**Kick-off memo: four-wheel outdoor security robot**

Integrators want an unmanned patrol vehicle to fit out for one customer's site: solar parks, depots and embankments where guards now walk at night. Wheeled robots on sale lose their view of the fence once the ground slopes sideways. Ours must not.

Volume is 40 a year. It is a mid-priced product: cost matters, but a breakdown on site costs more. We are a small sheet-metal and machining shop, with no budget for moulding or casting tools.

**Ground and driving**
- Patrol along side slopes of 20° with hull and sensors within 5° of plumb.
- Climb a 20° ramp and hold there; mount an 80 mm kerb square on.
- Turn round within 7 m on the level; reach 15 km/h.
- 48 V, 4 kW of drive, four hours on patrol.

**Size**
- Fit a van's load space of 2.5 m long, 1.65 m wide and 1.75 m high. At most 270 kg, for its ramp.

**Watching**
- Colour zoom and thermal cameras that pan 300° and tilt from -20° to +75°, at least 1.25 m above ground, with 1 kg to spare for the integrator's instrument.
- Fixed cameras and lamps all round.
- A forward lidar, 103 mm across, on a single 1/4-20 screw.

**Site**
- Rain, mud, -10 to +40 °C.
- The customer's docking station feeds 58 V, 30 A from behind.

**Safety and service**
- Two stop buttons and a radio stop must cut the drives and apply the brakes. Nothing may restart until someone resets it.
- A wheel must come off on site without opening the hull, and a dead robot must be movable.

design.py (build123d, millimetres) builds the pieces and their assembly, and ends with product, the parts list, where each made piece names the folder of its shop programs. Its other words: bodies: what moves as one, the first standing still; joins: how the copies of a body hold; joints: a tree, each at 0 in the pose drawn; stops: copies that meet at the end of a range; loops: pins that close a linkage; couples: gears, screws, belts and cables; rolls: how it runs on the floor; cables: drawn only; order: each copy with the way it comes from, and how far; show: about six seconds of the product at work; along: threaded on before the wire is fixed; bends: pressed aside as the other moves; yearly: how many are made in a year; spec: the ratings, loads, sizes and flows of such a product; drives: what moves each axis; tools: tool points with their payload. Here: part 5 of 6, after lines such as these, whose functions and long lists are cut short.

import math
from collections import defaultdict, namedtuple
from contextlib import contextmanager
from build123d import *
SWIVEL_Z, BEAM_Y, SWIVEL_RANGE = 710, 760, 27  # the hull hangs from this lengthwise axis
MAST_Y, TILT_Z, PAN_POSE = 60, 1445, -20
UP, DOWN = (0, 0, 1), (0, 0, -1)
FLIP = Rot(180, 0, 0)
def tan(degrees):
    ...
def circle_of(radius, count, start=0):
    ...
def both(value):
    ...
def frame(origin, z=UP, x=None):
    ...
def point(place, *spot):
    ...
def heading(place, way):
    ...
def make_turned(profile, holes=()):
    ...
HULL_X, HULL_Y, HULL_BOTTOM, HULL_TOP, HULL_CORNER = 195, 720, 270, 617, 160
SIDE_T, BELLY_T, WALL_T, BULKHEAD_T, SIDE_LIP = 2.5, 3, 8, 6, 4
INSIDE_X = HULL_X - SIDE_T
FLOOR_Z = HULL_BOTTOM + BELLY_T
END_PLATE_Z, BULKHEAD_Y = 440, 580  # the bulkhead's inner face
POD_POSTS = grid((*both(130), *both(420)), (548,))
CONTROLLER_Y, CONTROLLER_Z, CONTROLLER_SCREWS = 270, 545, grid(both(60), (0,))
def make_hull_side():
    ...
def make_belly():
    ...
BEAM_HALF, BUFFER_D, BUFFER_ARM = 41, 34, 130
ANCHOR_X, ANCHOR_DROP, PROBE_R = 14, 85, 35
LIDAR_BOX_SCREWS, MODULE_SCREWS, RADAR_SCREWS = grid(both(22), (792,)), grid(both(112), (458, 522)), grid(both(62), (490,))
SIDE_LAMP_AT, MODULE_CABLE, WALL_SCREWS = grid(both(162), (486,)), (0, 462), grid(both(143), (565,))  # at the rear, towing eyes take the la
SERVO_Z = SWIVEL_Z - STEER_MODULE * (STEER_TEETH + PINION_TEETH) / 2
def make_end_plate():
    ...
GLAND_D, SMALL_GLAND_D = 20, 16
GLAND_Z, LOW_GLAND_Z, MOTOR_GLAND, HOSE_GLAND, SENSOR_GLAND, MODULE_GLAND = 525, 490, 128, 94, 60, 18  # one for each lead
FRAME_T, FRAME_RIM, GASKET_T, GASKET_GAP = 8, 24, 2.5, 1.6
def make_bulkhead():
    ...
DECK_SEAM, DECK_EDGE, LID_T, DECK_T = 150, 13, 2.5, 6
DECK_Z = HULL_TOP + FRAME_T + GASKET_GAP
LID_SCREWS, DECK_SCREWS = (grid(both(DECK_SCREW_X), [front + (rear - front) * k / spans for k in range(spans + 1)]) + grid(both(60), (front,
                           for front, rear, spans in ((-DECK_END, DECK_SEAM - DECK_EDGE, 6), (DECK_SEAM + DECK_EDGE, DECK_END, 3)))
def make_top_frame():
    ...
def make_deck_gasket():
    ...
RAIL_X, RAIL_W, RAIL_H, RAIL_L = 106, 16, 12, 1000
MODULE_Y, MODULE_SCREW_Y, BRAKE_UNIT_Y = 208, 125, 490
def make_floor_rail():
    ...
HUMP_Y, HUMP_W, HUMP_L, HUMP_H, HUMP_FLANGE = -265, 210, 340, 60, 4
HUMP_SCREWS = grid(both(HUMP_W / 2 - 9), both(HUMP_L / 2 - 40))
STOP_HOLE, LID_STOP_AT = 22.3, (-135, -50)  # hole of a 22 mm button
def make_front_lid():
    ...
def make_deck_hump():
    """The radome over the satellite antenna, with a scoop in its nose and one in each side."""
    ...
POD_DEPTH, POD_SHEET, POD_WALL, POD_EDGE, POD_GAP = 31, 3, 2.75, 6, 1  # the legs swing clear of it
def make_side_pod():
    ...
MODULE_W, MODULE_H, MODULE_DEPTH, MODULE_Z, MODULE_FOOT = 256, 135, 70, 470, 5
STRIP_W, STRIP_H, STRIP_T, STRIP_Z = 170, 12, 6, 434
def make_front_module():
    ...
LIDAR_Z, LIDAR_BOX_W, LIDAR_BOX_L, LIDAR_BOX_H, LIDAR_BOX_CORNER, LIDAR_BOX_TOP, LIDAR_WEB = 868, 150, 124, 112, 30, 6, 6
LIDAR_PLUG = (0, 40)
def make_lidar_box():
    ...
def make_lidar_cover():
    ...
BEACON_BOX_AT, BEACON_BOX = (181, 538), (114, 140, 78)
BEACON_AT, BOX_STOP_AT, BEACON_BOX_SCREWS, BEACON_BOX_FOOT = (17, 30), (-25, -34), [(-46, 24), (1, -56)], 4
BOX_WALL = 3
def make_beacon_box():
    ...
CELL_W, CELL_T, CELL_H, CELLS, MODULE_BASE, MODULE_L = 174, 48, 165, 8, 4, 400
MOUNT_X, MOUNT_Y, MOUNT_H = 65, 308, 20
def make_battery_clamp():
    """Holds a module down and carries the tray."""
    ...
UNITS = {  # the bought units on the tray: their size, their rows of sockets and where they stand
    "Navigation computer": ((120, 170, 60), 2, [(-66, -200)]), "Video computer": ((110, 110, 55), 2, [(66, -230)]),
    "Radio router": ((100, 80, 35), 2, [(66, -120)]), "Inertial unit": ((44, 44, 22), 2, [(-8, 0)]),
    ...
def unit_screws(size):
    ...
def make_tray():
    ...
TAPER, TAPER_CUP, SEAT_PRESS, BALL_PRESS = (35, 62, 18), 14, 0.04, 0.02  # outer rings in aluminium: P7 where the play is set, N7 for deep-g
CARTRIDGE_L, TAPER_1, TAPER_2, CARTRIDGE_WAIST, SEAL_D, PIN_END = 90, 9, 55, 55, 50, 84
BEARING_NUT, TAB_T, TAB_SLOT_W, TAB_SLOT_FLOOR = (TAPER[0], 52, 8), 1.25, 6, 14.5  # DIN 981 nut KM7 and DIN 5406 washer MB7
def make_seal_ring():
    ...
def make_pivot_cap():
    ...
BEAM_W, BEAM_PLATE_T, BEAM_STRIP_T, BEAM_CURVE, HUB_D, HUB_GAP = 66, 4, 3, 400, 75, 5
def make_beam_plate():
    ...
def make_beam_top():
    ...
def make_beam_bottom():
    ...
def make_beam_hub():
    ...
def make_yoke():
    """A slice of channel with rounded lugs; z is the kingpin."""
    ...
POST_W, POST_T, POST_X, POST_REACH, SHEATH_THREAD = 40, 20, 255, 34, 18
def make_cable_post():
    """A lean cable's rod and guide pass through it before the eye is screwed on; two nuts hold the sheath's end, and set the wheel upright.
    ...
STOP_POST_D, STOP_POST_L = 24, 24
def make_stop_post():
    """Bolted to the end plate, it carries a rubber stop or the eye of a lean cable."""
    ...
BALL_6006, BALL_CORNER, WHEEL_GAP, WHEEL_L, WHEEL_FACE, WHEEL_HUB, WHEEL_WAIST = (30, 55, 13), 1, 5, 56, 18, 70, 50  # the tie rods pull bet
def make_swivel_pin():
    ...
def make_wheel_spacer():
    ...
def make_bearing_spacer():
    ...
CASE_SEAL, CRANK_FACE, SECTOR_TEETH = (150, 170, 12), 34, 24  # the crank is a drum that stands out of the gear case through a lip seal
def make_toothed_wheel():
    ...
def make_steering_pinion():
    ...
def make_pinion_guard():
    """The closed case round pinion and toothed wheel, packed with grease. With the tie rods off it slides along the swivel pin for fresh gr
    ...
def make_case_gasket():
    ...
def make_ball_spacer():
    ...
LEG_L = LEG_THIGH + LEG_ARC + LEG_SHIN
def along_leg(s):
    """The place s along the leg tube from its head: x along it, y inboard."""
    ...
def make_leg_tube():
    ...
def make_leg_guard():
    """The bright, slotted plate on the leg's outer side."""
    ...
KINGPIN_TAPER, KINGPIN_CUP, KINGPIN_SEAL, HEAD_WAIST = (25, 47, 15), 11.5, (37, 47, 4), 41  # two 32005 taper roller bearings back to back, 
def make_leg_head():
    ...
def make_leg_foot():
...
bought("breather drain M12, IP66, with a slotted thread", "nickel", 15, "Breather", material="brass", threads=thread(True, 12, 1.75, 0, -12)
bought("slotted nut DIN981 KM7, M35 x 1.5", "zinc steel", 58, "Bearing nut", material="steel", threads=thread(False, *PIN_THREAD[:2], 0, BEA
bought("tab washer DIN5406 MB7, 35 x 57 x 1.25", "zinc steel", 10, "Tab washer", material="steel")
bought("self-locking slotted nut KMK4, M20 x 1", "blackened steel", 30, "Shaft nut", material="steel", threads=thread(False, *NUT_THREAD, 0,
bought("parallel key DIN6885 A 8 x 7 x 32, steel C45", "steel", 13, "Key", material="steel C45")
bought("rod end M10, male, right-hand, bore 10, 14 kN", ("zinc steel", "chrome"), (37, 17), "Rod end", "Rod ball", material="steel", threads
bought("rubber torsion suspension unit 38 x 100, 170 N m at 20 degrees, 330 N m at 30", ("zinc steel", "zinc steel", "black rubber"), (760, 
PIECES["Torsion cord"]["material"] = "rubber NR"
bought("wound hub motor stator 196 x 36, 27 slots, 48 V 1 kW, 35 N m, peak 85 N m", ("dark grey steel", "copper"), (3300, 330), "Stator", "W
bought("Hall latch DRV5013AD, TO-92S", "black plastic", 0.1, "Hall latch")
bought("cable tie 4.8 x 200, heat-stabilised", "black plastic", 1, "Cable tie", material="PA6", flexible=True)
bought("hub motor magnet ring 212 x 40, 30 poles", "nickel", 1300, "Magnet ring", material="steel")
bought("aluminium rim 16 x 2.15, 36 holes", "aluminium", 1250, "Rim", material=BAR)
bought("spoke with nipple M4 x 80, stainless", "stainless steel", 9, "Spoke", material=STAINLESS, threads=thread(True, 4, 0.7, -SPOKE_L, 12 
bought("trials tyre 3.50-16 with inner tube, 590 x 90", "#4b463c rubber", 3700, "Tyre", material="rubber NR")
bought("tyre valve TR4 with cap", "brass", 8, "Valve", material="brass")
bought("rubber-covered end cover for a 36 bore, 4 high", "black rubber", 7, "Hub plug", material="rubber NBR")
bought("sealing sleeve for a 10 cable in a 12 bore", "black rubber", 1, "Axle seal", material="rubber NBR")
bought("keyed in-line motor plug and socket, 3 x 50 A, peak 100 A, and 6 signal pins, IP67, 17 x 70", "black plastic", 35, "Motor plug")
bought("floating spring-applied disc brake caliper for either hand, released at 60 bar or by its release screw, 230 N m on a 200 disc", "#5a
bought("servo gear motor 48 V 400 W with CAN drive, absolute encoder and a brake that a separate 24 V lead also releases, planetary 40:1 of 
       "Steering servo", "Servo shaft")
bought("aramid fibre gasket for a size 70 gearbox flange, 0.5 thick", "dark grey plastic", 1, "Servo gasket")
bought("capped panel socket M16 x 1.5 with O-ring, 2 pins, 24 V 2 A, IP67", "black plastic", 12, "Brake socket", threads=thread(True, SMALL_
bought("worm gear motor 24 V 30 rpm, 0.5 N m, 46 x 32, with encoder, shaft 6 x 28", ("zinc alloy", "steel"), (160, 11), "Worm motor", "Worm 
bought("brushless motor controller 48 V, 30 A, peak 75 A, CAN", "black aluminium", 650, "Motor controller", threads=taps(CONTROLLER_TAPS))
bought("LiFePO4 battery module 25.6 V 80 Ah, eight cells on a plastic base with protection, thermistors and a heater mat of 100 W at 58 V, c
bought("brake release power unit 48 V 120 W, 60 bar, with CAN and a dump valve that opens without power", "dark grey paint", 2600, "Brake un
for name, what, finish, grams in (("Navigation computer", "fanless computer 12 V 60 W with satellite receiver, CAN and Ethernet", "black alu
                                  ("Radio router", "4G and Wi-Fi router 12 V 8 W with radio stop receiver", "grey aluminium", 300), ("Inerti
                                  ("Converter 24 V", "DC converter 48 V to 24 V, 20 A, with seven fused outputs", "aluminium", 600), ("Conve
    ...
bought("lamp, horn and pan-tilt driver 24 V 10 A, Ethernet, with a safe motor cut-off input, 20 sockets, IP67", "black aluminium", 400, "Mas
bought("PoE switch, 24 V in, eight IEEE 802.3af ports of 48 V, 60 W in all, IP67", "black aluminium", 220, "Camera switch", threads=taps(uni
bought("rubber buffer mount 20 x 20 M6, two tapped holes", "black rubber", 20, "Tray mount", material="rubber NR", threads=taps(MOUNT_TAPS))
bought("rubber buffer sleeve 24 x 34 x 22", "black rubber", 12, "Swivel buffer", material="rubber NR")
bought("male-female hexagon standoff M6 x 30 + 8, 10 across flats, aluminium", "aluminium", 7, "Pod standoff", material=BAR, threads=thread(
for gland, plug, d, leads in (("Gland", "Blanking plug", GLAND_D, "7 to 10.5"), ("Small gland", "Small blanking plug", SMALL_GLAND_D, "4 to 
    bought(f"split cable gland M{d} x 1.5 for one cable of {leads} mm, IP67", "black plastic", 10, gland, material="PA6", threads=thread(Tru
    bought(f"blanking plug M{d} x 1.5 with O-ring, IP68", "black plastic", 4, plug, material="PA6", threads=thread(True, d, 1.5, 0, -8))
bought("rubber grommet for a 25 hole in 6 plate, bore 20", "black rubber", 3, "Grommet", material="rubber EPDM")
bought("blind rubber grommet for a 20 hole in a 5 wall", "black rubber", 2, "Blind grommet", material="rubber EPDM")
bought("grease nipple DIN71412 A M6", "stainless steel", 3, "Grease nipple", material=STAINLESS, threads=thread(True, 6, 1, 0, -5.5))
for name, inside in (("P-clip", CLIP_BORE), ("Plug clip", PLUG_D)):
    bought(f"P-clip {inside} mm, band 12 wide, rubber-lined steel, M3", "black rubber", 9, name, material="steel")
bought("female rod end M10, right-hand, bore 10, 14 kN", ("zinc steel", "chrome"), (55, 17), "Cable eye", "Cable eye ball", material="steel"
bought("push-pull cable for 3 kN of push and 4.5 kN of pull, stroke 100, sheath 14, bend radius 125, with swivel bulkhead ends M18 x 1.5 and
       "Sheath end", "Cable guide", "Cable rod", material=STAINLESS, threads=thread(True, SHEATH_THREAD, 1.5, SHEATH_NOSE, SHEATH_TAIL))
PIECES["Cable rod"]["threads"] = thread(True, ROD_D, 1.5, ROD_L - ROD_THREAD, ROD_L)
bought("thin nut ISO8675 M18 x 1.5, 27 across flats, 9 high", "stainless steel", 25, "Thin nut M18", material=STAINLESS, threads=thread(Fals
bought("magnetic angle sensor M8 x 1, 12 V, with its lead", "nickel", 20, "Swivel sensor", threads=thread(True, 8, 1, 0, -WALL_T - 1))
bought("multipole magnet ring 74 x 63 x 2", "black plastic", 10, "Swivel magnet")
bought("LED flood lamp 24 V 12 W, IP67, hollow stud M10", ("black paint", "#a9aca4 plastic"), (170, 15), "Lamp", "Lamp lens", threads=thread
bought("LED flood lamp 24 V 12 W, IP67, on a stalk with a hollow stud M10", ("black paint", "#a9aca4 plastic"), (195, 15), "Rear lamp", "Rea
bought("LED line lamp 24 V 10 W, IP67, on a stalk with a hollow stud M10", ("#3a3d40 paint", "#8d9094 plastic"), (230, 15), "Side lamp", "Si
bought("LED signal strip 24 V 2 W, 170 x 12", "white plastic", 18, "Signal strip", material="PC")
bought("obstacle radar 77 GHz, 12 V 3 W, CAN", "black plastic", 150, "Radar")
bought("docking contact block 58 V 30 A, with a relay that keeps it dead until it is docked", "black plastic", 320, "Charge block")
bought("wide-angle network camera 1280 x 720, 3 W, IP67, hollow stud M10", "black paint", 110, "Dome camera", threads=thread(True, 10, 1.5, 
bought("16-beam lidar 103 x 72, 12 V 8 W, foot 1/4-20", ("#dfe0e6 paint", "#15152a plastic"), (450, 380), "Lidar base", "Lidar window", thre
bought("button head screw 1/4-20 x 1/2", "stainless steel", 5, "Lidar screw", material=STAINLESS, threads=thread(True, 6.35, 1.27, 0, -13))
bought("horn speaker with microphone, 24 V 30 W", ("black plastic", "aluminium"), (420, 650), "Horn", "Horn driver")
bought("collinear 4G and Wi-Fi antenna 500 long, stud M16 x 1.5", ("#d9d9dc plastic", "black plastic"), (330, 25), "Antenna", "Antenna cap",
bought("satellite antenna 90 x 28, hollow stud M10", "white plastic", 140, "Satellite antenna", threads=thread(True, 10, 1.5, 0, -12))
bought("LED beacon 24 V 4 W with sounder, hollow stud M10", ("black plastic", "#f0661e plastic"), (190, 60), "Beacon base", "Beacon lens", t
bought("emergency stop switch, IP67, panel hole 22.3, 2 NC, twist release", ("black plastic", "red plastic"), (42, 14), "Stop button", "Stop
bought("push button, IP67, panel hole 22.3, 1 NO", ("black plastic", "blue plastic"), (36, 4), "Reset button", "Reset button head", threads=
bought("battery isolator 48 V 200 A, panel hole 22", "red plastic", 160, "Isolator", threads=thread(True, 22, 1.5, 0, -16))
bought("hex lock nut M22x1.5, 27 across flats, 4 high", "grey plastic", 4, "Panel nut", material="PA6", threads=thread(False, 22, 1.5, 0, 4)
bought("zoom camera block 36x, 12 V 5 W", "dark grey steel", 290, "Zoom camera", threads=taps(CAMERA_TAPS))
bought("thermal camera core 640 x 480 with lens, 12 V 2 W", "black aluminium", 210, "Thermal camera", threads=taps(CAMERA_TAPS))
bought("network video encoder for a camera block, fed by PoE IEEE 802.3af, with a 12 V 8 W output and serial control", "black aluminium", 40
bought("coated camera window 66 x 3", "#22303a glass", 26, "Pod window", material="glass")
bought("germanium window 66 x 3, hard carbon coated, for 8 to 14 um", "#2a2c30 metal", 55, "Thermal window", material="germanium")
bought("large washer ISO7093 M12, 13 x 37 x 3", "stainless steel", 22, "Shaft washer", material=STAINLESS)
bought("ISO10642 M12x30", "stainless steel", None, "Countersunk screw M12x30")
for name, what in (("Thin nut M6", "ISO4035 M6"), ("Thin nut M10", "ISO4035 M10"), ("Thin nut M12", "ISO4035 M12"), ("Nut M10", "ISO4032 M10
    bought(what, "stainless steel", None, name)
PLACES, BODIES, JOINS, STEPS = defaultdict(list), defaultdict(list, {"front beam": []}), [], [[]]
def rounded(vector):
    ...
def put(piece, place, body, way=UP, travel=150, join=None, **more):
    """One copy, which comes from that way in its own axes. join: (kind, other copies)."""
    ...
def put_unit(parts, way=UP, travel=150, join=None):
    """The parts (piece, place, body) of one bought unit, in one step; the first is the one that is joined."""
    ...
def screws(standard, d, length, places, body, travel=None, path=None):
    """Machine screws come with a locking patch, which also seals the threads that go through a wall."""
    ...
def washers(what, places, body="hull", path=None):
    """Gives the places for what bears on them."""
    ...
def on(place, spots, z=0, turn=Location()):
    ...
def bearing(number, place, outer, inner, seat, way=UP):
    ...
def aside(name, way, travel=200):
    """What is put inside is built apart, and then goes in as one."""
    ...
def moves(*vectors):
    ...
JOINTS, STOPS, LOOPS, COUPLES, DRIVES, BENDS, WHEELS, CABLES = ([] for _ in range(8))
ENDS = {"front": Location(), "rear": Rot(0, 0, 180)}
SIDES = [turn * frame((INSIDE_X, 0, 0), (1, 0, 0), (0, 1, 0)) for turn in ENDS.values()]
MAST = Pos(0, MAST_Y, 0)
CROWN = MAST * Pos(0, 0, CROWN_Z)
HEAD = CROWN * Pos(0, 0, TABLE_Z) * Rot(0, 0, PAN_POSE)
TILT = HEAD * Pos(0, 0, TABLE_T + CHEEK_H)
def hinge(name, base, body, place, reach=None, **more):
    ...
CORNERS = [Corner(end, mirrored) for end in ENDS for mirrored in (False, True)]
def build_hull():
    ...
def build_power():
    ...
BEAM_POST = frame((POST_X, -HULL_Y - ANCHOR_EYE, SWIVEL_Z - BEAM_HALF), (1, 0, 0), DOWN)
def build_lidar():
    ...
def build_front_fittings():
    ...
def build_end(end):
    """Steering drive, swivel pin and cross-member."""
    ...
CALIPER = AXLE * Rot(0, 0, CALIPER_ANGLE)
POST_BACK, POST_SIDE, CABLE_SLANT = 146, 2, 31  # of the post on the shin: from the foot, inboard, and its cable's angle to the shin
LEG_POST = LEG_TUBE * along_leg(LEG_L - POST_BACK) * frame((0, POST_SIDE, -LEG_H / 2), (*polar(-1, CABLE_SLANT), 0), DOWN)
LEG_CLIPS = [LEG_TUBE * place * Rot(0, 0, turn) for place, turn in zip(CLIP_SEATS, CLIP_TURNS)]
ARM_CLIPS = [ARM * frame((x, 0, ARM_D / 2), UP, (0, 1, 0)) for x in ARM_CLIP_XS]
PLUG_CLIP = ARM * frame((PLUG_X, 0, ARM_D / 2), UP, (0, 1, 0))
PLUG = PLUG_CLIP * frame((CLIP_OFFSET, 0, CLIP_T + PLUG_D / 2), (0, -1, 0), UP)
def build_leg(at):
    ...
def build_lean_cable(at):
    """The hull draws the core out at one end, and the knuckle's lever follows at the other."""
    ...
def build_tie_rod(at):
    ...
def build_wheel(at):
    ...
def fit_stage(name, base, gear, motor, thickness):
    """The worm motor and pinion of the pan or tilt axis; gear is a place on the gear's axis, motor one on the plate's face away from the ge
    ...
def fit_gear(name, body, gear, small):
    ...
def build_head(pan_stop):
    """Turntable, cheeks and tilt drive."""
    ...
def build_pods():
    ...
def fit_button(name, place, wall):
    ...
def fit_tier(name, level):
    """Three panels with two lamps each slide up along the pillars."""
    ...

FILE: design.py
def build_mast():
    deck_top, shelf_top = Pos(0, 0, DECK_TOP), MAST * Pos(0, 0, SHELF_Z + SHELF_T)
    deck = put("Mast deck", Pos(0, 0, DECK_Z), "hull")
    struts = [put(piece, frame((side * STRUT_X, 0, 0), (1, 0, 0), (0, 1, 0)), "hull", (0, 1, 0), 300, ("weld", deck)) for piece, side in (("Strut left", 1), ("Strut right", -1))]
    put("Mast shelf", MAST * Pos(0, 0, SHELF_Z), "hull", join=("weld", *struts))
    for piece, place in zip(("Gland", "Gland", "Small gland"), on(deck_top, MAST_GLANDS)):
        put(piece, place, "hull", moves((0, 0, 15), (-place.position.X, 0, 0), (0, 400, 0)))
    for place in on(deck_top, BOX_GLANDS):
        put("Small gland", place, "hull", travel=40)
    fit_button("Reset button", deck_top * Pos(*RESET_AT), DECK_T)
    for place in on(shelf_top, SHELF_CABLES, -SHELF_T):
        put("Grommet", place, "hull", travel=20)
    isolator = deck_top * Pos(*ISOLATOR_AT)
    put("Isolator", isolator, "hull")
    put("Panel nut", isolator * Pos(0, 0, -DECK_T) * FLIP, "hull", travel=60)
    for name, (size, _, (spot,)) in MAST_UNITS.items():
        put(name, shelf_top * Pos(*spot), "hull")
        screws("ISO7380", 4, 12, on(shelf_top * Pos(*spot), unit_screws(size), -SHELF_T, FLIP), "hull")
    with aside("tower", UP):
        put("Crown plate", CROWN, "hull")
        for place in on(CROWN, CROWN_CABLES):
            put("Grommet", place, "hull", travel=20)
        for angle in PILLAR_ANGLES:
            put("Mast pillar", shelf_top * Rot(0, 0, angle) * Pos(PILLAR_R, 0), "hull", DOWN)
        screws("ISO4762", 8, 20, on(CROWN, PILLARS, CROWN_T), "hull")
        housing = put("Pan housing", CROWN, "hull")
        screws("ISO7380", 4, 16, on(CROWN, PAN_SCREWS, 0, FLIP), "hull")
        pan_stop = put("Dowel", CROWN * frame((0, PAN_STOP_TIP - DOWEL[1], PAN_STOP_Z), (0, 1, 0)), "hull", travel=30, join=("press", housing))
        bearing(6004, CROWN, "hull", "head", housing, DOWN)
        upper = bearing(6004, CROWN * Pos(0, 0, HOUSING_L - BALL_6004[2]), "hull", "head", housing)
        spindle = CROWN * Rot(0, 0, PAN_POSE - 90)
        small = fit_stage("pan", "hull", spindle * FLIP, CROWN * PAN_MOTOR, CROWN_T)
        put("Pan shaft", spindle, "head", travel=260, join=("press", upper[1]))
        fit_gear("pan", "head", spindle * FLIP, small)
        hinge("pan", "hull", "head", CROWN, (-PAN_RANGE - PAN_POSE, PAN_RANGE - PAN_POSE))
        dome = CROWN * Pos(0, 0, CROWN_T)
        with aside("dome", UP, 260):
            put("Dome", dome, "hull")
            put("Neck", dome * Pos(0, 0, DOME_H), "hull")
            screws("TAPPING", 4.2, 16, on(dome, NECK_SCREWS, DOME_H - DOME_WALL, FLIP), "hull")
            for place in EYE_PLACES:
                put("Dome camera", dome * place, "hull")
                put("Thin nut M10", dome * place * Pos(0, 0, -DOME_WALL) * FLIP, "hull", travel=20)
        screws("TAPPING", 4.2, 19, on(CROWN, DOME_SCREWS, 0, FLIP), "hull")
        with aside("head", UP):
            build_head(pan_stop)
        screws("ISO4026", 5, 8, [HEAD * frame((0, -SPINDLE_FLAT - 8, TABLE_T + TABLE_HUB / 2), (0, -1, 0))], "head")
        build_pods()
        fit_tier("upper", shelf_top * Pos(0, 0, TIER_ZS[1]))
        put("Tier ring", shelf_top * Pos(0, 0, PANEL_H), "hull", DOWN)
        fit_tier("lower", shelf_top * Pos(0, 0, TIER_ZS[0]))
    screws("ISO4762", 8, 20, on(shelf_top, PILLARS, -SHELF_T, FLIP), "hull")
    horn = MAST * Pos(0, 0, SHELF_Z)
    put_unit([("Horn", horn, "hull"), ("Horn driver", horn * frame((0, 40, -SPEAKER_DROP), (0, 1, 0)), "hull")], moves((0, 0, -10), (0, -400, 0)))
    screws("ISO4762", 6, 12, on(horn, SPEAKER_SCREWS, -SPEAKER_PLATE, FLIP), "hull")
    antenna = deck_top * Pos(*ANTENNA_AT)
    put_unit([("Antenna", antenna, "hull"), ("Antenna cap", antenna * Pos(0, 0, ANTENNA_L), "hull")], travel=40)


def build_covers():
    put("Deck gasket", Pos(0, 0, HULL_TOP + FRAME_T), "hull", moves((0, 0, 10), (0, 0, 0.5), (0, 0, 1)))
    washers("ISO7089 M6", on(Pos(0, 0, HULL_TOP + FRAME_T), LID_SCREWS + DECK_SCREWS))
    lid_top = Pos(0, 0, DECK_Z + LID_T)
    with aside("front lid", moves((0, 0, 15), (0, 6, 0), (0, 0, 35), (0, 19, 0), (0, 0, 300))):
        put("Front lid", Pos(0, 0, DECK_Z), "hull")
        fit_button("Stop button", lid_top * Pos(*LID_STOP_AT), LID_T)
        put("Satellite antenna", lid_top * Pos(0, HUMP_Y), "hull")
        put("Thin nut M10", Pos(0, HUMP_Y, DECK_Z) * FLIP, "hull", travel=20)
        put("Deck hump", lid_top * Pos(0, HUMP_Y), "hull")
        screws("ISO7380", 3, 8, washers("bonded seal M3", on(lid_top * Pos(0, HUMP_Y), HUMP_SCREWS, HUMP_FLANGE)), "hull")
    screws("ISO7380", 6, 12, on(lid_top, LID_SCREWS), "hull")
    with aside("mast", moves((0, 0, 15), (0, -6, 0), (0, 0, 40), (0, -19, 0), (0, 0, 300))):
        build_mast()
    sheltered = [(x, y) for x, y in DECK_SCREWS if abs(x) < STRUT_X and y < STRUT_WEB[0][0]]  # under the shelf
    screws("ISO7380", 6, 16, on(Pos(0, 0, DECK_TOP), sheltered), "hull", path=moves((0, 0, 28), (0, -120, 0), (400, 0, 0)))
    screws("ISO7380", 6, 16, on(Pos(0, 0, DECK_TOP), [spot for spot in DECK_SCREWS if spot not in sheltered]), "hull")
    box = Pos(*BEACON_BOX_AT, DECK_TOP)
    with aside("beacon box", UP):
        put("Beacon box", box, "hull")
        fit_button("Stop button", box * Pos(*BOX_STOP_AT, BEACON_BOX[2]), BOX_WALL)
        beacon = box * Pos(*BEACON_AT, BEACON_BOX[2])
        put_unit([("Beacon base", beacon, "hull"), ("Beacon lens", beacon * Pos(0, 0, BEACON_BASE), "hull")], travel=40)
        put("Thin nut M10", beacon * Pos(0, 0, -BOX_WALL) * FLIP, "hull", moves((0, 0, -15), (-30, -20, 0), (0, 0, -80)))
    screws("ISO4762", 5, 10, washers("ISO7089 M5", on(box, BEACON_BOX_SCREWS, BEACON_BOX_FOOT)), "hull")
    for side in SIDES:
        put("Side pod", side * Pos(0, 0, SIDE_T), "hull", travel=100)
        screws("ISO7380", 6, 12, washers("large washer ISO7093 M6", on(side, POD_POSTS, SIDE_T + POD_DEPTH + POD_WALL)), "hull")


build_hull()
build_power()
build_front_fittings()
for end in ENDS:
    build_end(end)
build_covers()
for corner in CORNERS:
    build_leg(corner)
    build_lean_cable(corner)
    build_tie_rod(corner)
    build_wheel(corner)
build_lidar()


# ------------------------------------------------------------------ cables
BEND_RATIO = 3.3  # bend radius over diameter
POWER, SIGNAL, PLUS, HOSE = "orange rubber", "grey rubber", "red rubber", "black rubber"
LOOM_Z, POWER_Z, TERMINAL_Z = 594, 600, FLOOR_Z + RAIL_H + MODULE_BASE + CELL_H + 5


def laid(d, *corners):
    """Places along straight runs from corner to corner, with a bend at each; z is the cable's heading."""
    spots = [Vector(c) for c in corners]
    ways = [(b - a).normalized() for a, b in zip(spots, spots[1:])]
    places = [frame(spots[0], ways[0])]
    for spot, before, after in zip(spots[1:], ways, ways[1:]):
        reach = BEND_RATIO * d * tan(before.get_angle(after) / 2)
        places += [frame(spot - before * reach, before), frame(spot + after * reach, after)]
    return places + [frame(spots[-1], ways[-1])]


def cable(d, finish, *runs):
    """runs: (body, places); between two bodies the cable hangs free."""
    CABLES.append({"d": d, "finish": finish, "through": [[body, rounded(p.position), rounded(heading(p, UP))] for body, places in runs for p in places]})


def lead(d, finish, *corners, body="hull"):
    cable(d, finish, (body, laid(d, *corners)))


SOCKETS = {(name, copy): [point(place, x, y, size[2] + SOCKET_H) for x, y in unit_sockets(size, rows)]
           for name, (size, rows, _) in (UNITS | MAST_UNITS).items() for copy, place in enumerate(PLACES[name])}


def socket(name, near, copy=0, room=0):
    """Takes the unit's free socket that is nearest to that place, but that much aside of it: each lead has its own."""
    free, near = SOCKETS[name, copy], Vector(near)
    return free.pop(min(range(len(free)), key=lambda k: (math.hypot(free[k].X - near.X, free[k].Y - near.Y) < room, round((free[k] - near).length, 1))))


def down_to(spot, z=LOOM_Z):
    return [Vector(spot.X, spot.Y, z), spot]


def lead_to(name, z, d, finish, *corners):
    """From those corners across at height z, and down into a socket of that unit."""
    over, end = down_to(socket(name, corners[-1], room=2 * BEND_RATIO * d), z)
    straight_down = (over - Vector(corners[-1])).length < 1
    lead(d, finish, *(corners[:-1] if straight_down else (*corners, over)), end)


def jumper(d, finish, start, end, z=LOOM_Z, copies=(0, 0)):
    """From one unit to another."""
    first = socket(start, PLACES[end][copies[1]].position, copies[0])
    lead(d, finish, *reversed(down_to(first, z)), *down_to(socket(end, first, copies[1], 2 * BEND_RATIO * d), z))


def in_clips(clips, across, up, way):
    return [clip * frame((CLIP_OFFSET + across, 0, CLIP_T + CLIP_BORE / 2 + up), (0, way, 0)) for clip in clips]


def wire_corner(at):
    def on_link(body, places):
        return body, [at(place) for place in places]

    def controller_socket(k):
        return Vector(INSIDE_X - CONTROLLER[2] - SOCKET_H, -CONTROLLER_Y - CONTROLLER_SCREWS[0][0], CONTROLLER_Z + unit_sockets(CONTROLLER)[k][0])

    def into_bay(d, x, y):
        return laid(d, (x, y, HULL_TOP + 20), (x, y, GLAND_Z), (x, -BULKHEAD_Y + 30, GLAND_Z))

    def up_the_leg(across, up):
        """Past the post on its inner side, and through the clips; both loops hang free from clip to clip or gland."""
        past = LEG_TUBE * along_leg(LEG_L - POST_BACK) * frame((0, 50 - across, -45 - up), (-1, 0, 0))
        return on_link(at.leg, [past, *in_clips(LEG_CLIPS[::-1], across, up, 1)])

    def here(spot):
        return at(Pos(spot)).position

    # motor: from the stator through the hollow axle to its plug on the arm, then up the leg and through its gland to the controller
    hub = [point(AXLE, *spot) for spot in ((66, 0, 14), (0, 0, 39), (0, 0, AXLE_TAIL - 42), (85, 10, AXLE_TAIL - 42), (130, 30, ARM_PLANE - CLIP_OFFSET))]
    phases = controller_socket(1)
    inside = laid(10, (MOTOR_GLAND, -BULKHEAD_Y + 60, GLAND_Z), (MOTOR_GLAND, -480, GLAND_Z), (100, -400, phases.Z), (100, phases.Y, phases.Z), phases)
    clips = in_clips(ARM_CLIPS, 4.5, 0, -1)
    cable(10, HOSE, on_link(at.arm, laid(10, *hub)[:-1] + [clips[0], PLUG * Pos(0, 0, -PLUG_L / 2)]))
    cable(10, HOSE, on_link(at.arm, [PLUG * Pos(0, 0, PLUG_L / 2), clips[1]]), up_the_leg(4.5, 0), on_link("hull", into_bay(10, MOTOR_GLAND, -690) + inside))
    # brake hose
    if at.end == "front":
        corners = [(HOSE_GLAND, -520, GLAND_Z), (HOSE_GLAND, -490, GLAND_Z), (140, -470, 330), (140, BRAKE_UNIT_Y, 330), (88, BRAKE_UNIT_Y, 330)]
    else:
        corners = [(HOSE_GLAND, -520, GLAND_Z), (HOSE_GLAND, -BRAKE_UNIT_Y, GLAND_Z), (20, -BRAKE_UNIT_Y, 430), (20, -BRAKE_UNIT_Y, 369)]
    caliper = laid(5, *(point(CALIPER, 95, -14, -COVER_BOSS - z) for z in (62, 82)), point(AXLE, ARM_CLIP_XS[0], 50, ARM_PLANE - CLIP_OFFSET))[:-1]
    first, last = in_clips(ARM_CLIPS, -2.5, 6.5, -1)
    cable(5, HOSE, on_link(at.arm, [*caliper, first, *in_clips([PLUG_CLIP], -4, 13, -1), last]), up_the_leg(-2.5, 6.5), on_link("hull", into_bay(5, HOSE_GLAND, -675) + laid(5, *corners)))
    # the lean cable's sheath, 640 long: unclipped, it sweeps over the tyre in one free bow, whose radius stays over 150 from lock to lock; its core runs on to the end rods
    start, end = (post * Pos(POST_REACH, 0, SHEATH_END) for post in (BEAM_POST, LEG_POST))
    cable(SHEATH_D, SIGNAL, on_link(at.beam, [start]), on_link(at.leg, [end * FLIP]))
    cable(CORE_D, "stainless steel", on_link(f"{at.name} upper rod", [at.rod_ends["upper"] * FLIP]), on_link(at.beam, [start]), on_link(at.leg, [end * FLIP]), on_link(f"{at.name} lower rod", [at.rod_ends["lower"]]))
    # the controller's supply and its CAN and enable lead
    supply, bus = controller_socket(2), controller_socket(0)
    lead_to("Power bar", 580, 10, POWER, here(supply), here(supply + (-58, 0, 8)))
    lead_to("CAN hub", LOOM_Z + 14, 4, SIGNAL, here(bus), here(bus + (-22, 0, 0)), here((bus.X - 22, bus.Y, LOOM_Z + 14)))


def wire_power():
    end, out = MODULE_Y + TERMINALS[0][1], MODULE_Y + MODULE_L / 2 + 37
    inner = 2 * MODULE_Y - end
    lead(9, PLUS, (60, -inner, TERMINAL_Z), (60, 0, TERMINAL_Z), (-60, 0, TERMINAL_Z), (-60, inner, TERMINAL_Z))
    lead_to("Main fuse", POWER_Z, 9, PLUS, (-60, end, TERMINAL_Z), (-60, out, TERMINAL_Z), (72, out, TERMINAL_Z), (72, 375, POWER_Z))
    lead_to("Battery manager", 565, 9, HOSE, (60, -end, TERMINAL_Z), (60, -out, TERMINAL_Z), (-120, -out, TERMINAL_Z), (-120, 375, TERMINAL_Z), (-70, 375, 565))
    isolator = Vector(*ISOLATOR_AT, DECK_TOP - 40) + (0, -11, 0)
    for z, name in ((-6, "Main fuse"), (8, "Contactor")):
        lead_to(name, isolator.Z + z, 9, PLUS, isolator + (0, 0, z), isolator + (0, -110, z))
    jumper(9, PLUS, "Contactor", "Power bar", POWER_Z, (1, 0))
    jumper(9, PLUS, "Contactor", "Contactor", POWER_Z, (0, 1))
    jumper(9, HOSE, "Battery manager", "Power bar", 575)
    jumper(7, PLUS, "Contactor", "Power bar", LOOM_Z - 4)  # the permanent rail, ahead of the contactors: the computers stay on after a stop
    for name in ("Converter 24 V", "Converter 12 V"):
        jumper(7, POWER, name, "Power bar", LOOM_Z - 4)
    for module in both(1):  # cell taps, thermistors and heater
        lead_to("Battery manager", LOOM_Z, 5, SIGNAL, (-30, module * end, TERMINAL_Z), (-30, module * (out - 15), TERMINAL_Z), (-45, module * (out - 15), 520), (-45, module * 350, LOOM_Z))
    for name in ("Navigation computer", "Video computer", "Radio router", "CAN hub"):
        jumper(5, PLUS, "Converter 12 V", name, LOOM_Z - 8)
    for name in ("Navigation computer", "Video computer"):
        jumper(5, SIGNAL, name, "Radio router")
    for name in ("Navigation computer", "Inertial unit", "Battery manager"):
        jumper(4, SIGNAL, name, "CAN hub")
    for name, copy in (("Converter 24 V", 0), ("Radio router", 0), ("Navigation computer", 0), ("Contactor", 0), ("Contactor", 1)):
        jumper(4, SIGNAL, name, "Safety relay", LOOM_Z - 8, (copy, 0))
    pump = Vector(0, BRAKE_UNIT_Y - 20, FLOOR_Z + RAIL_H + 84)
    lead_to("Power bar", LOOM_Z, 6, POWER, pump, pump + (0, 0, 60), (50, 425, 500), (50, 360, LOOM_Z))
    lead_to("CAN hub", LOOM_Z - 6, 4, SIGNAL, pump + (12, 0, 0), pump + (12, 0, 50), (58, 425, 490), (58, 360, LOOM_Z - 6))


def wire_ends():
    for end, turn in ENDS.items():
        def here(*spots):
            return [point(turn, *spot) for spot in spots]

        def through(x, z):
            """In by a gland, and up beside the servo."""
            return here((x, -BULKHEAD_Y + 70, z), (math.copysign(SENSOR_GLAND + 12, x), -BULKHEAD_Y + 140, LOOM_Z))

        drive = SERVO_L + SERVO_GASKET - BULKHEAD_Y, SERVO_Z - SERVO_W / 2 - 10
        lead_to("Power bar", 585, 8, POWER, *here((12, *drive), (12, drive[0] + 40, drive[1]), (12, drive[0] + 85, 585)))
        lead_to("CAN hub", LOOM_Z, 4, SIGNAL, *here((-12, *drive), (-12, drive[0] + 25, drive[1]), (-12, drive[0] + 25, LOOM_Z)))
        lead(4, SIGNAL, *here((-SERVO_W / 2, -420, SERVO_Z), (-88, -420, SERVO_Z), (-88, -420, LOW_GLAND_Z), (-HOSE_GLAND, -530, LOW_GLAND_Z), (-HOSE_GLAND, 8 - BULKHEAD_Y - BULKHEAD_T, LOW_GLAND_Z)))  # from the servo's brake to its socket
        probe, x = SWIVEL_Z + PROBE_R, SENSOR_GLAND
        lead_to("CAN hub", LOOM_Z, 4, SIGNAL, *here((0, WALL_T + 18 - HULL_Y, probe), (0, -670, probe), (-x, -670, probe - 30), (-x, -670, GLAND_Z)), *through(-x, GLAND_Z))
        if end == "rear":
            lead_to("Power bar", 580, 10, POWER, *here((0, -HULL_Y, MODULE_CABLE[1]), (0, -680, MODULE_CABLE[1]), (HOSE_GLAND, -645, LOW_GLAND_Z), (HOSE_GLAND, -470, LOW_GLAND_Z), (100, -345, 580)))
            lead_to("Battery manager", LOOM_Z, 4, SIGNAL, *here((8, -HULL_Y, MODULE_CABLE[1]), (8, -695, MODULE_CABLE[1]), (x, -650, GLAND_Z)), *through(x, GLAND_Z))
            continue
        plug_y = LIDAR_PLUG[1] - HULL_Y
        lead_to("Navigation computer", LOOM_Z, 6, SIGNAL, (0, plug_y, LIDAR_Z), (0, plug_y, 790), (x, plug_y, 740), (x, plug_y, GLAND_Z), *through(x, GLAND_Z))
        for (lamp_x, z), x in zip(SIDE_LAMP_AT, both(SENSOR_GLAND)):
            lead_to("Converter 24 V", LOOM_Z, 4, HOSE, (lamp_x, -HULL_Y, z), (lamp_x, -685, z), (x, -685, LOW_GLAND_Z), *through(x, LOW_GLAND_Z))
        module = [[(2.5, -HULL_Y - 18, RADAR_SCREWS[0][1] - 18), (2.5, -HULL_Y - 18, MODULE_CABLE[1] - 5)], [(0, -HULL_Y - MODULE_DEPTH + 5, STRIP_Z), (0, -HULL_Y - 45, STRIP_Z), (-2.5, -HULL_Y - 20, MODULE_CABLE[1] - 5)]]
        for start, x, name in zip(module, both(MODULE_GLAND), ("CAN hub", "Converter 24 V")):
            side = math.copysign(SENSOR_GLAND, x)
            lead_to(name, LOOM_Z, 4, SIGNAL, *start, (start[-1][0], -690, MODULE_CABLE[1] - 5), (x, -640, LOW_GLAND_Z), (x, -BULKHEAD_Y + 40, LOW_GLAND_Z), (side, -470, LOW_GLAND_Z), (side, -400, LOOM_Z))


def wire_deck():
    lead_to("Safety relay", LOOM_Z, 4, SIGNAL, (LID_STOP_AT[0] + 11, LID_STOP_AT[1], LOOM_Z))
    lead_to("Safety relay", LOOM_Z + 6, 4, SIGNAL, (RESET_AT[0], RESET_AT[1] - 11, LOOM_Z + 6), (RESET_AT[0], 360, LOOM_Z + 6))
    lead_to("Navigation computer", LOOM_Z, 5, HOSE, (0, HUMP_Y, DECK_Z - 9), (0, HUMP_Y, LOOM_Z))
    lead_to("Radio router", LOOM_Z, 5, HOSE, (*ANTENNA_AT, DECK_Z - 5), (*ANTENNA_AT, LOOM_Z))
    box = Vector(*BEACON_BOX_AT, DECK_TOP + BEACON_BOX[2])
    button, beacon = box + (*BOX_STOP_AT, -28), box + (*BEACON_AT, -12)
    lead_to("Converter 24 V", LOOM_Z - 8, 4, HOSE, beacon, beacon + (0, 0, -25), (*BOX_GLANDS[0], beacon.Z - 25), (*BOX_GLANDS[0], LOOM_Z - 8))
    x, y = BOX_GLANDS[1]
    lead_to("Safety relay", LOOM_Z, 4, SIGNAL, button + (Vector(x, y, button.Z) - button).normalized() * 11, (x, y, button.Z), (x, y, LOOM_Z), (130, 60, LOOM_Z))


def wire_mast():
    hub_z = SHELF_Z + 105
    feeds = (("Video computer", "Camera switch", 7, SHELF_CABLES[0], 3), ("Converter 24 V", "Mast controller", 8, SHELF_CABLES[1], 0), ("Safety relay", "Mast controller", 4, SHELF_CABLES[0], -5))
    for (x, y), (start, end, d, (hole_x, hole_y), aside_x) in zip(MAST_GLANDS, feeds):
        hole = hole_x + aside_x, MAST_Y + hole_y
        lead_to(end, hub_z, d, HOSE, *reversed(down_to(socket(start, (x, y, LOOM_Z)), LOOM_Z - 6)), (x, y, LOOM_Z - 6), (x, y, DECK_TOP + 55), (x, y - 85, SHELF_Z - 95), (*hole, SHELF_Z - 35), (*hole, hub_z))
    for d, finish in ((5, PLUS), (5, SIGNAL)):
        jumper(d, finish, "Camera switch", "Mast controller", hub_z - 25)
    x, y = SHELF_CABLES[0][0] + 2, MAST_Y + SHELF_CABLES[0][1] - 7
    driver = Vector(46, MAST_Y + 75, SHELF_Z - SPEAKER_DROP)
    lead_to("Mast controller", hub_z - 15, 4, HOSE, driver, (x, driver.Y, driver.Z), (x, y, SHELF_Z - 25), (x, y, hub_z - 15))
    for place in PLACES["Lamp"] + PLACES["Rear lamp"]:
        stud, inside = (point(place, 0, 0, z) for z in (-4, -38))
        lead_to("Mast controller", hub_z - 10, 4, HOSE, stud, inside, (inside.X, inside.Y, hub_z - 10))
    for place, (x, y) in zip(EYE_PLACES, CROWN_CABLES):
        stud = point(CROWN * Pos(0, 0, CROWN_T) * place, 0, 0, -4)
        lead_to("Camera switch", hub_z + 25, 5, SIGNAL, stud, (x, MAST_Y + y, stud.Z), (x, MAST_Y + y, hub_z + 25))
    motor, (x, y) = point(CROWN * PAN_MOTOR, -62, 0, -25), CROWN_CABLES[0]
    lead_to("Mast controller", hub_z + 10, 4, HOSE, motor, motor + (0, 0, 15), (x, MAST_Y + y + 6, motor.Z + 15), (x, MAST_Y + y + 6, hub_z + 10))
    # three leads twist in the hollow pan shaft; two go on through the tilt shaft
    for k, (x, y) in enumerate(circle_of(2.6, 3)):
        shaft = point(HEAD, x, y, hub_z + 40 - HEAD.position.Z)
        below = laid(4, *reversed(down_to(socket("Camera switch" if k else "Mast controller", shaft), hub_z + 10)), shaft, point(HEAD, x, y, -TABLE_Z - GEAR_L))
        top = [point(HEAD, x, y, z) for z in (TABLE_T, TABLE_T + TABLE_HUB + 14)]
        if k == 0:
            motor = point(TILT, CHEEK_IN - 12.5, -30, TILT_MOTOR_AT[1] - 12.5)
            cable(4, HOSE, ("hull", below), ("head", laid(4, *top, motor + (0, 0, -25), motor)))
        else:
            side = (-1, 1)[k - 1]
            level = POD_IN + PLATE_T + 9
            pod = laid(4, *[point(TILT, *spot) for spot in ((-9, y, -14), (-9, y, 0), (side * level, y, 0), (side * level, ENCODER_X - ENCODER[0] / 2, 0))])
            cable(4, SIGNAL, ("hull", below), ("head", laid(4, *top, point(TILT, -10, y, -92), point(TILT, -10, y + 12, -68))), ("pods", pod))
            over = ((POD_IN + PLATE_T + ENCODER[2], ENCODER_X), (LENS_X + 37, ENCODER_X), (LENS_X + 37, ENCODER_X - 30), (LENS_X + 22, ENCODER_X - 30))
            lead(4, HOSE, *[point(TILT, side * x, y, 0) for x, y in over], body="pods")  # 12 V, video and control, from the encoder to its camera


wire_power()
for corner in CORNERS:
    wire_corner(corner)
wire_ends()
wire_deck()
wire_mast()


def copies(name, piece):
    return [place * piece for place in PLACES[name]]


if __name__ == "__main__":
    assembly = Compound(children=[
        *copies("Hull side", make_hull_side()),  # Hull side
        *copies("Top frame", make_top_frame()),  # Top frame
        *copies("Belly", make_belly()),  # Belly
        *copies("End plate", make_end_plate()),  # End plate
        *copies("Bulkhead", make_bulkhead()),  # Bulkhead
        *copies("Floor rail", make_floor_rail()),  # Floor rail
        *copies("Deck gasket", make_deck_gasket()),  # Deck gasket
        *copies("Shell gasket", make_shell_gasket()),  # Shell gasket
        *copies("Pod gasket", make_pod_gasket()),  # Pod gasket
        *copies("Case gasket", make_case_gasket()),  # Case gasket
        *copies("Front lid", make_front_lid()),  # Front lid
        *copies("Mast deck", make_mast_deck()),  # Mast deck
        *copies("Strut left", make_strut_left()),  # Strut left
        *copies("Strut right", make_strut_right()),  # Strut right
        *copies("Mast shelf", make_mast_shelf()),  # Mast shelf
        *copies("Side pod", make_side_pod()),  # Side pod
        *copies("Deck hump", make_deck_hump()),  # Deck hump
        *copies("Dome", make_dome()),  # Dome
        *copies("Front module", make_front_module()),  # Front module
        *copies("Lidar box", make_lidar_box()),  # Lidar box
        *copies("Beacon box", make_beacon_box()),  # Beacon box
        *copies("Neck", make_neck()),  # Neck
        *copies("Pinion guard", make_pinion_guard()),  # Pinion guard
        *copies("Lamp panel", make_lamp_panel()),  # Lamp panel
        *copies("Tier ring", make_tier_ring()),  # Tier ring
        *copies("Head shell", make_head_shell()),  # Head shell
        *copies("Hood left", make_hood_left()),  # Hood left
        *copies("Hood right", make_hood_right()),  # Hood right
        *copies("Battery clamp", make_battery_clamp()),  # Battery clamp
        *copies("Tray", make_tray()),  # Tray
        *copies("Crown plate", make_crown_plate()),  # Crown plate
        *copies("Leg guard", make_leg_guard()),  # Leg guard
        *copies("Lidar cover", make_lidar_cover()),  # Lidar cover
        *copies("Hall board", make_hall_board()),  # Hall board
        *copies("Beam plate", make_beam_plate()),  # Beam plate
        *copies("Beam top", make_beam_top()),  # Beam top
        *copies("Beam bottom", make_beam_bottom()),  # Beam bottom
        *copies("Beam hub", make_beam_hub()),  # Beam hub
        *copies("Yoke", make_yoke()),  # Yoke
        *copies("Steering stop", make_steering_stop()),  # Steering stop
        *copies("Knuckle", make_knuckle()),  # Knuckle
        *copies("Knuckle cover", make_knuckle_cover()),  # Knuckle cover
        *copies("Cable post", make_cable_post()),  # Cable post
        *copies("Leg tube", make_leg_tube()),  # Leg tube
        *copies("Leg head", make_leg_head()),  # Leg head
        *copies("Leg doubler", make_leg_doubler()),  # Leg doubler
        *copies("Steering lug", make_steering_lug()),  # Steering lug
        *copies("Leg foot", make_leg_foot()),  # Leg foot
        *copies("Lean stop", make_lean_stop()),  # Lean stop
        *copies("Arm tube", make_arm_tube()),  # Arm tube
        *copies("Arm root", make_arm_root()),  # Arm root
        *copies("Arm boss", make_arm_boss()),  # Arm boss
        *copies("Caliper bracket", make_caliper_bracket()),  # Caliper bracket
        *copies("Pivot cap", make_pivot_cap()),  # Pivot cap
        *copies("Hub drum", make_hub_drum()),  # Hub drum
        *copies("Hub cap", make_hub_cap()),  # Hub cap
        *copies("Stator carrier", make_stator_carrier()),  # Stator carrier
        *copies("Mast pillar", make_mast_pillar()),  # Mast pillar
        *copies("Pan housing", make_pan_housing()),  # Pan housing
        *copies("Turntable", make_turntable()),  # Turntable
        *copies("Cheek", make_cheek()),  # Cheek
        *copies("Outer cover", make_outer_cover()),  # Outer cover
        *copies("Inner cover", make_inner_cover()),  # Inner cover
        *copies("Pod plate", make_pod_plate()),  # Pod plate
        *copies("Toothed wheel", make_toothed_wheel()),  # Toothed wheel
        *copies("Square shaft", make_square_shaft()),  # Square shaft
        *copies("Head gear", make_head_gear()),  # Head gear
        *copies("Stop post", make_stop_post()),  # Stop post
        *copies("Pan shaft", make_pan_shaft()),  # Pan shaft
        *copies("Tilt shaft", make_tilt_shaft()),  # Tilt shaft
        *copies("Tie rod", make_tie_rod()),  # Tie rod

        *copies("Swivel pin", make_swivel_pin()),  # Swivel pin
        *copies("Lean pin", make_lean_pin()),  # Lean pin
        *copies("Axle", make_axle()),  # Axle
        *copies("Steering pinion", make_steering_pinion()),  # Steering pinion
        *copies("Kingpin sleeve", make_kingpin_sleeve()),  # Kingpin sleeve
        *copies("Wheel spacer", make_wheel_spacer()),  # Wheel spacer
        *copies("Bearing spacer", make_bearing_spacer()),  # Bearing spacer
        *copies("Ball spacer", make_ball_spacer()),  # Ball spacer
        *copies("Head pinion", make_head_pinion()),  # Head pinion
        *copies("Lean lever", make_lean_lever()),  # Lean lever
        *copies("Stop plate", make_stop_plate()),  # Stop plate
        *copies("Arm journal", make_arm_journal()),  # Arm journal
        *copies("Thrust washer", make_thrust_washer()),  # Thrust washer
        *copies("Seal ring", make_seal_ring()),  # Seal ring
        *copies("Brake disc", make_brake_disc()),  # Brake disc
        *copies("Taper cup", make_taper_ring(TAPER, TAPER_CUP, False)),  # Taper cup
        *copies("Taper cone", make_taper_ring(TAPER, TAPER_CUP, True)),  # Taper cone
        *copies("Kingpin bearing outer", make_taper_ring(KINGPIN_TAPER, KINGPIN_CUP, False)),  # Kingpin bearing outer
        *copies("Kingpin bearing inner", make_taper_ring(KINGPIN_TAPER, KINGPIN_CUP, True)),  # Kingpin bearing inner
        *copies("Bearing 6205 outer", make_ball_ring(BALL_6205, False)),  # Bearing 6205 outer
        *copies("Bearing 6205 inner", make_ball_ring(BALL_6205, True)),  # Bearing 6205 inner
        *copies("Bearing 6006 outer", make_ball_ring(BALL_6006, False)),  # Bearing 6006 outer
        *copies("Bearing 6006 inner", make_ball_ring(BALL_6006, True, BALL_CORNER)),  # Bearing 6006 inner
        *copies("Bearing 6004 outer", make_ball_ring(BALL_6004, False)),  # Bearing 6004 outer
        *copies("Bearing 6004 inner", make_ball_ring(BALL_6004, True)),  # Bearing 6004 inner
        *copies("Bearing 6804 outer", make_ball_ring(BALL_6804, False)),  # Bearing 6804 outer
        *copies("Bearing 6804 inner", make_ball_ring(BALL_6804, True)),  # Bearing 6804 inner
        *copies("Pivot seal", make_lip_seal(SEAL_D, TAPER[1])),  # Pivot seal
        *copies("Kingpin seal", make_lip_seal(*KINGPIN_SEAL)),  # Kingpin seal
        *copies("Case seal", make_lip_seal(*CASE_SEAL)),  # Case seal
        *copies("Arm bush", make_flanged_bush()),  # Arm bush
        *copies("Hub seal", make_lip_seal(AXLE_COLLAR, COVER_THROAT)),  # Hub seal
        *copies("Tilt seal", make_lip_seal(*TILT_SEAL)),  # Tilt seal
        *copies("Hub O-ring", make_o_ring(208, 2)),  # Hub O-ring
        *copies("Pod O-ring", make_o_ring(SPINDLE_D, 1.5)),  # Pod O-ring
        *copies("Dowel", make_pin(*DOWEL)),  # Dowel
        *copies("Long dowel", make_pin(*LONG_DOWEL)),  # Long dowel
        *copies("Cross pin", make_pin(*CROSS_PIN)),  # Cross pin
        *copies("Lean stop pin", make_pin(*PEG)),  # Lean stop pin
        *copies("Stop pin", make_shoulder_screw()),  # Stop pin
        *copies("Stop sleeve", make_ring(STOP_PIN_D, STOP_SLEEVE_D, STOP_PIN_OUT)),  # Stop sleeve
        *copies("Steering buffer", make_stud_part(PAD_D, PAD_H, 8, PAD_STUD)),  # Steering buffer
        *copies("Leg buffer", make_block(*LEG_STRIP)),  # Leg buffer
        *copies("Towing eye", make_towing_eye()),  # Towing eye
        *copies("Breather", make_stud_part(19, 7, 12, 12, corners=6)),  # Breather
        *copies("Bearing nut", make_lock_nut(*BEARING_NUT)),  # Bearing nut
        *copies("Tab washer", make_tab_washer()),  # Tab washer
        *copies("Shaft nut", make_lock_nut(20, 32, NUT_H)),  # Shaft nut
        *copies("Key", make_key()),  # Key
        *copies("Rod end", make_rod_end()),  # Rod end
        *copies("Rod ball", make_rod_ball()),  # Rod ball
        *copies("Torsion housing", make_torsion_housing()),  # Torsion housing
        *copies("Torsion core", make_torsion_core()),  # Torsion core
        *copies("Torsion cord", make_torsion_cord()),  # Torsion cord
        *copies("Stator", make_stator()),  # Stator
        *copies("Winding", make_winding()),  # Winding
        *copies("Hall latch", make_hall_latch()),  # Hall latch
        *copies("Cable tie", make_cable_tie()),  # Cable tie
        *copies("Magnet ring", make_magnet_ring()),  # Magnet ring
        *copies("Rim", make_rim()),  # Rim
        *copies("Spoke", make_spoke()),  # Spoke
        *copies("Tyre", make_tyre()),  # Tyre
        *copies("Valve", make_valve()),  # Valve
        *copies("Hub plug", make_turned([(0, 0), (HUB_CAP_BORE / 2 + 0.15, 0, 0.5), (HUB_CAP_BORE / 2 + 0.15, 4), (0, 4)])),  # Hub plug
        *copies("Axle seal", make_ring(10, AXLE_BORE + 0.4, 14)),  # Axle seal
        *copies("Motor plug", make_motor_plug()),  # Motor plug
        *copies("Caliper", make_caliper()),  # Caliper
        *copies("Steering servo", make_servo()),  # Steering servo
        *copies("Servo shaft", make_servo_shaft()),  # Servo shaft
        *copies("Servo gasket", make_servo_gasket()),  # Servo gasket
        *copies("Worm motor", make_worm_motor()),  # Worm motor
        *copies("Worm shaft", make_worm_shaft()),  # Worm shaft
        *copies("Motor controller", make_controller()),  # Motor controller
        *copies("Battery module", make_battery_module()),  # Battery module
        *copies("Brake unit", make_brake_unit()),  # Brake unit
        *copies("Navigation computer", make_unit(*UNITS["Navigation computer"][:2])),  # Navigation computer
        *copies("Video computer", make_unit(*UNITS["Video computer"][:2])),  # Video computer
        *copies("Radio router", make_unit(*UNITS["Radio router"][:2])),  # Radio router
        *copies("Inertial unit", make_unit(*UNITS["Inertial unit"][:2])),  # Inertial unit
        *copies("Converter 24 V", make_unit(*UNITS["Converter 24 V"][:2])),  # Converter 24 V
        *copies("Converter 12 V", make_unit(*UNITS["Converter 12 V"][:2])),  # Converter 12 V
        *copies("Battery manager", make_unit(*UNITS["Battery manager"][:2])),  # Battery manager
        *copies("Contactor", make_unit(*UNITS["Contactor"][:2])),  # Contactor
        *copies("Main fuse", make_unit(*UNITS["Main fuse"][:2])),  # Main fuse
        *copies("Power bar", make_unit(*UNITS["Power bar"][:2])),  # Power bar
        *copies("CAN hub", make_unit(*UNITS["CAN hub"][:2])),  # CAN hub
        *copies("Safety relay", make_unit(*UNITS["Safety relay"][:2])),  # Safety relay
        *copies("Mast controller", make_unit(*MAST_UNITS["Mast controller"][:2])),  # Mast controller
        *copies("Camera switch", make_unit(*MAST_UNITS["Camera switch"][:2])),  # Camera switch
        *copies("Tray mount", make_turned([(0, 0), (10, 0), (10, MOUNT_H), (0, MOUNT_H)], MOUNT_TAPS)),  # Tray mount
        *copies("Swivel buffer", make_ring(STOP_POST_D - 0.6, BUFFER_D, STOP_POST_L - 2)),  # Swivel buffer
        *copies("Pod standoff", make_stud_part(10, STANDOFF_L, 6, 8, corners=6, holes=STANDOFF_TAP)),  # Pod standoff
        *copies("Gland", make_gland(GLAND_D, 10.5)),  # Gland
        *copies("Small gland", make_gland(SMALL_GLAND_D, 6.5)),  # Small gland
        *copies("Blanking plug", make_stud_part(GLAND_D + 5, 4, GLAND_D, 8, corners=6)),  # Blanking plug
        *copies("Small blanking plug", make_stud_part(SMALL_GLAND_D + 5, 4, SMALL_GLAND_D, 8, corners=6)),  # Small blanking plug
        *copies("Brake socket", make_stud_part(SMALL_GLAND_D + 5, 20, SMALL_GLAND_D, 8, corners=6)),  # Brake socket
        *copies("Grommet", make_grommet()),  # Grommet
        *copies("Blind grommet", make_blind_grommet()),  # Blind grommet
        *copies("Grease nipple", make_grease_nipple()),  # Grease nipple
        *copies("P-clip", make_p_clip(CLIP_BORE)),  # P-clip
        *copies("Plug clip", make_p_clip(PLUG_D)),  # Plug clip
        *copies("Cable eye", make_cable_eye()),  # Cable eye
        *copies("Cable eye ball", make_rod_ball()),  # Cable eye ball
        *copies("Sheath end", make_sheath_end()),  # Sheath end
        *copies("Cable guide", make_cable_guide()),  # Cable guide
        *copies("Cable rod", make_pin(ROD_D, ROD_L)),  # Cable rod
        *copies("Swivel sensor", make_stud_part(11, 18, 8, WALL_T + 1, corners=6)),  # Swivel sensor
        *copies("Swivel magnet", make_ring(TAPER[1] + 1, HUB_D - 1, 2)),  # Swivel magnet
        *copies("Lamp", make_lamp_body(LAMP)),  # Lamp
        *copies("Lamp lens", make_lamp_lens(LAMP)),  # Lamp lens
        *copies("Rear lamp", make_lamp_body(LAMP, REAR_STALK)),  # Rear lamp
        *copies("Rear lamp lens", make_lamp_lens(LAMP, REAR_STALK)),  # Rear lamp lens
        *copies("Side lamp", make_lamp_body(SIDE_LAMP, SIDE_LAMP_STALK, 16, SIDE_LAMP_DROP)),  # Side lamp
        *copies("Side lamp lens", make_lamp_lens(SIDE_LAMP, SIDE_LAMP_STALK, SIDE_LAMP_DROP)),  # Side lamp lens
        *copies("Signal strip", make_block(STRIP_W, STRIP_H, STRIP_T)),  # Signal strip
        *copies("Radar", make_radar()),  # Radar
        *copies("Charge block", make_charge_block()),  # Charge block
        *copies("Dome camera", make_dome_camera()),  # Dome camera
        *copies("Lidar base", make_turned([(0, 0), (LIDAR_R, 0, 1), (LIDAR_R, LIDAR_BASE), (0, LIDAR_BASE)], LIDAR_TAP)),  # Lidar base
        *copies("Lidar window", make_turned([(0, 0), (LIDAR_R - 1, 0), (LIDAR_R - 1, LIDAR_H - LIDAR_BASE, 3), (0, LIDAR_H - LIDAR_BASE)])),  # Lidar window
        *copies("Lidar screw", make_lidar_screw()),  # Lidar screw
        *copies("Horn", make_horn()),  # Horn
        *copies("Horn driver", make_horn_driver()),  # Horn driver
        *copies("Antenna", make_stud_part(38, ANTENNA_L, 16, 10)),  # Antenna
        *copies("Antenna cap", make_turned([(0, 0), (20, 0), (24, 10), (24, 42, 3), (0, 42)])),  # Antenna cap
        *copies("Satellite antenna", make_stud_part(90, 28, 10, 12)),  # Satellite antenna
        *copies("Beacon base", make_stud_part(68, BEACON_BASE, 10, 12)),  # Beacon base
        *copies("Beacon lens", make_turned([(0, 0), (30, 0), (36, 14), (36, 70, 12), (0, 70)])),  # Beacon lens
        *copies("Stop button", make_stop_body()),  # Stop button
        *copies("Stop button head", make_stop_head()),  # Stop button head
        *copies("Reset button", make_stop_body()),  # Reset button
        *copies("Reset button head", make_reset_head()),  # Reset button head
        *copies("Isolator", make_isolator()),  # Isolator
        *copies("Panel nut", make_nut(22, 27, 4)),  # Panel nut
        *copies("Zoom camera", make_pod_camera(56, 50)),  # Zoom camera
        *copies("Thermal camera", make_pod_camera(46, 42)),  # Thermal camera
        *copies("Pod encoder", make_pod_encoder()),  # Pod encoder
        *copies("Pod window", make_turned([(0, 0), (WINDOW_D / 2, 0), (WINDOW_D / 2, WINDOW_T), (0, WINDOW_T)])),  # Pod window
        *copies("Thermal window", make_turned([(0, 0), (WINDOW_D / 2, 0), (WINDOW_D / 2, WINDOW_T), (0, WINDOW_T)])),  # Thermal window
        *copies("Shaft washer", make_ring(13, 37, 3)),  # Shaft washer
        *copies("Thin nut M6", make_nut(6, 10, 3.2)),  # Thin nut M6
        *copies("Thin nut M10", make_nut(10, 16, 5)),  # Thin nut M10
        *copies("Thin nut M12", make_nut(12, 18, 6)),  # Thin nut M12
        *copies("Thin nut M18", make_nut(SHEATH_THREAD, *SHEATH_NUT)),  # Thin nut M18
        *copies("Nut M10", make_nut(10, 16, 8.4)),  # Nut M10
        *copies("Nyloc nut M10", make_nut(10, 16, 8.4, 3)),  # Nyloc nut M10
        *copies("Nyloc nut M12", make_nut(12, 18, 10.8, 3.6)),  # Nyloc nut M12
        *copies("Nyloc nut M16", make_nut(16, 24, 14, 5)),  # Nyloc nut M16
        *copies("Bonded seal M5", make_ring(*WASHERS["bonded seal M5"])),  # Bonded seal M5
        *copies("Bonded seal M3", make_ring(*WASHERS["bonded seal M3"])),  # Bonded seal M3
        *copies("Bonded seal M4", make_ring(*WASHERS["bonded seal M4"])),  # Bonded seal M4
        *copies("Button screw M5x12", make_screw("ISO7380", 5, 12)),  # Button screw M5x12
        *copies("Bonded seal M6", make_ring(*WASHERS["bonded seal M6"])),  # Bonded seal M6
        *copies("Bonded seal M12", make_ring(*WASHERS["bonded seal M12"])),  # Bonded seal M12
        *copies("Cap screw M6x14", make_screw("ISO4762", 6, 14)),  # Cap screw M6x14
        *copies("Button screw M6x8", make_screw("ISO7380", 6, 8)),  # Button screw M6x8
        *copies("Button screw M6x10", make_screw("ISO7380", 6, 10)),  # Button screw M6x10
        *copies("Cap screw M6x16", make_screw("ISO4762", 6, 16)),  # Cap screw M6x16
        *copies("Button screw M3x8", make_screw("ISO7380", 3, 8)),  # Button screw M3x8
        *copies("Button screw M4x8", make_screw("ISO7380", 4, 8)),  # Button screw M4x8
        *copies("Cap screw M5x12", make_screw("ISO4762", 5, 12)),  # Cap screw M5x12
        *copies("Washer M5", make_ring(*WASHERS["ISO7089 M5"])),  # Washer M5
        *copies("Cap screw M5x16", make_screw("ISO4762", 5, 16)),  # Cap screw M5x16
        *copies("Set screw M5x8", make_screw("ISO4026", 5, 8)),  # Set screw M5x8
        *copies("Button screw M10x45", make_screw("ISO7380", 10, 45)),  # Button screw M10x45
        *copies("Cap screw M10x65", make_screw("ISO4762", 10, 65)),  # Cap screw M10x65
        *copies("Tapping screw 4.2x16", make_screw("TAPPING", 4.2, 16)),  # Tapping screw 4.2x16
        *copies("Washer M6", make_ring(*WASHERS["ISO7089 M6"])),  # Washer M6
        *copies("Button screw M6x12", make_screw("ISO7380", 6, 12)),  # Button screw M6x12
        *copies("Button screw M4x12", make_screw("ISO7380", 4, 12)),  # Button screw M4x12
        *copies("Cap screw M8x20", make_screw("ISO4762", 8, 20)),  # Cap screw M8x20
        *copies("Button screw M4x16", make_screw("ISO7380", 4, 16)),  # Button screw M4x16
        *copies("Button screw M3x12", make_screw("ISO7380", 3, 12)),  # Button screw M3x12
        *copies("Set screw M4x6", make_screw("ISO4026", 4, 6)),  # Set screw M4x6
        *copies("Tapping screw 4.2x19", make_screw("TAPPING", 4.2, 19)),  # Tapping screw 4.2x19
        *copies("Tapping screw 2.9x9.5", make_screw("TAPPING", 2.9, 9.5)),  # Tapping screw 2.9x9.5
        *copies("Button screw M4x20", make_screw("ISO7380", 4, 20)),  # Button screw M4x20
        *copies("Set screw M5x10", make_screw("ISO4026", 5, 10)),  # Set screw M5x10
        *copies("Button screw M4x10", make_screw("ISO7380", 4, 10)),  # Button screw M4x10
        *copies("Cap screw M6x12", make_screw("ISO4762", 6, 12)),  # Cap screw M6x12
        *copies("Button screw M6x16", make_screw("ISO7380", 6, 16)),  # Button screw M6x16
        *copies("Cap screw M5x10", make_screw("ISO4762", 5, 10)),  # Cap screw M5x10
        *copies("Large washer M6", make_ring(*WASHERS["large washer ISO7093 M6"])),  # Large washer M6
        *copies("Hexagon bolt M16x140", make_screw("ISO4017", 16, 140)),  # Hexagon bolt M16x140
        *copies("Set screw M8x8", make_screw("ISO4026", 8, 8)),  # Set screw M8x8
        *copies("Cap screw M10x45", make_screw("ISO4762", 10, 45)),  # Cap screw M10x45
        *copies("Cap screw M8x30", make_screw("ISO4762", 8, 30)),  # Cap screw M8x30
        *copies("Button screw M5x20", make_screw("ISO7380", 5, 20)),  # Button screw M5x20
        *copies("Countersunk screw M12x30", make_sunk_screw(12, 30)),  # Countersunk screw M12x30
        *copies("Hexagon bolt M12x25", make_screw("ISO4017", 12, 25)),  # Hexagon bolt M12x25
        *copies("Cap screw M10x35", make_screw("ISO4762", 10, 35)),  # Cap screw M10x35
        *copies("Button screw M5x16", make_screw("ISO7380", 5, 16)),  # Button screw M5x16
        *copies("Cap screw M8x22", make_screw("ISO4762", 8, 22)),  # Cap screw M8x22
    ])


def stance(bend, kerb=0):
    """The chassis in a bend to the left (1) or right (-1), with body and wheels leaning into it; kerb lifts the front left wheel."""
    move = {"front steering": 34 * bend, "rear steering": -34 * bend, "front swivel": 14 * bend, "rear swivel": -14 * bend}
    return move | {f"{c.name} suspension": (0.3 if c.mirrored else -0.3) * abs(bend) - kerb * (c.name == "front left") for c in CORNERS}


product = {
    "name": "Four-wheel outdoor security robot",
    "yearly": 40,
    "pieces": PIECES,
    "bodies": BODIES,
    "joins": JOINS,
    "joints": JOINTS,
    "stops": STOPS,
    "loops": LOOPS,
    "couples": COUPLES,
    "drives": DRIVES,
    "bends": BENDS,
    "rolls": {"along": [0, -1, 0], "wheels": WHEELS},
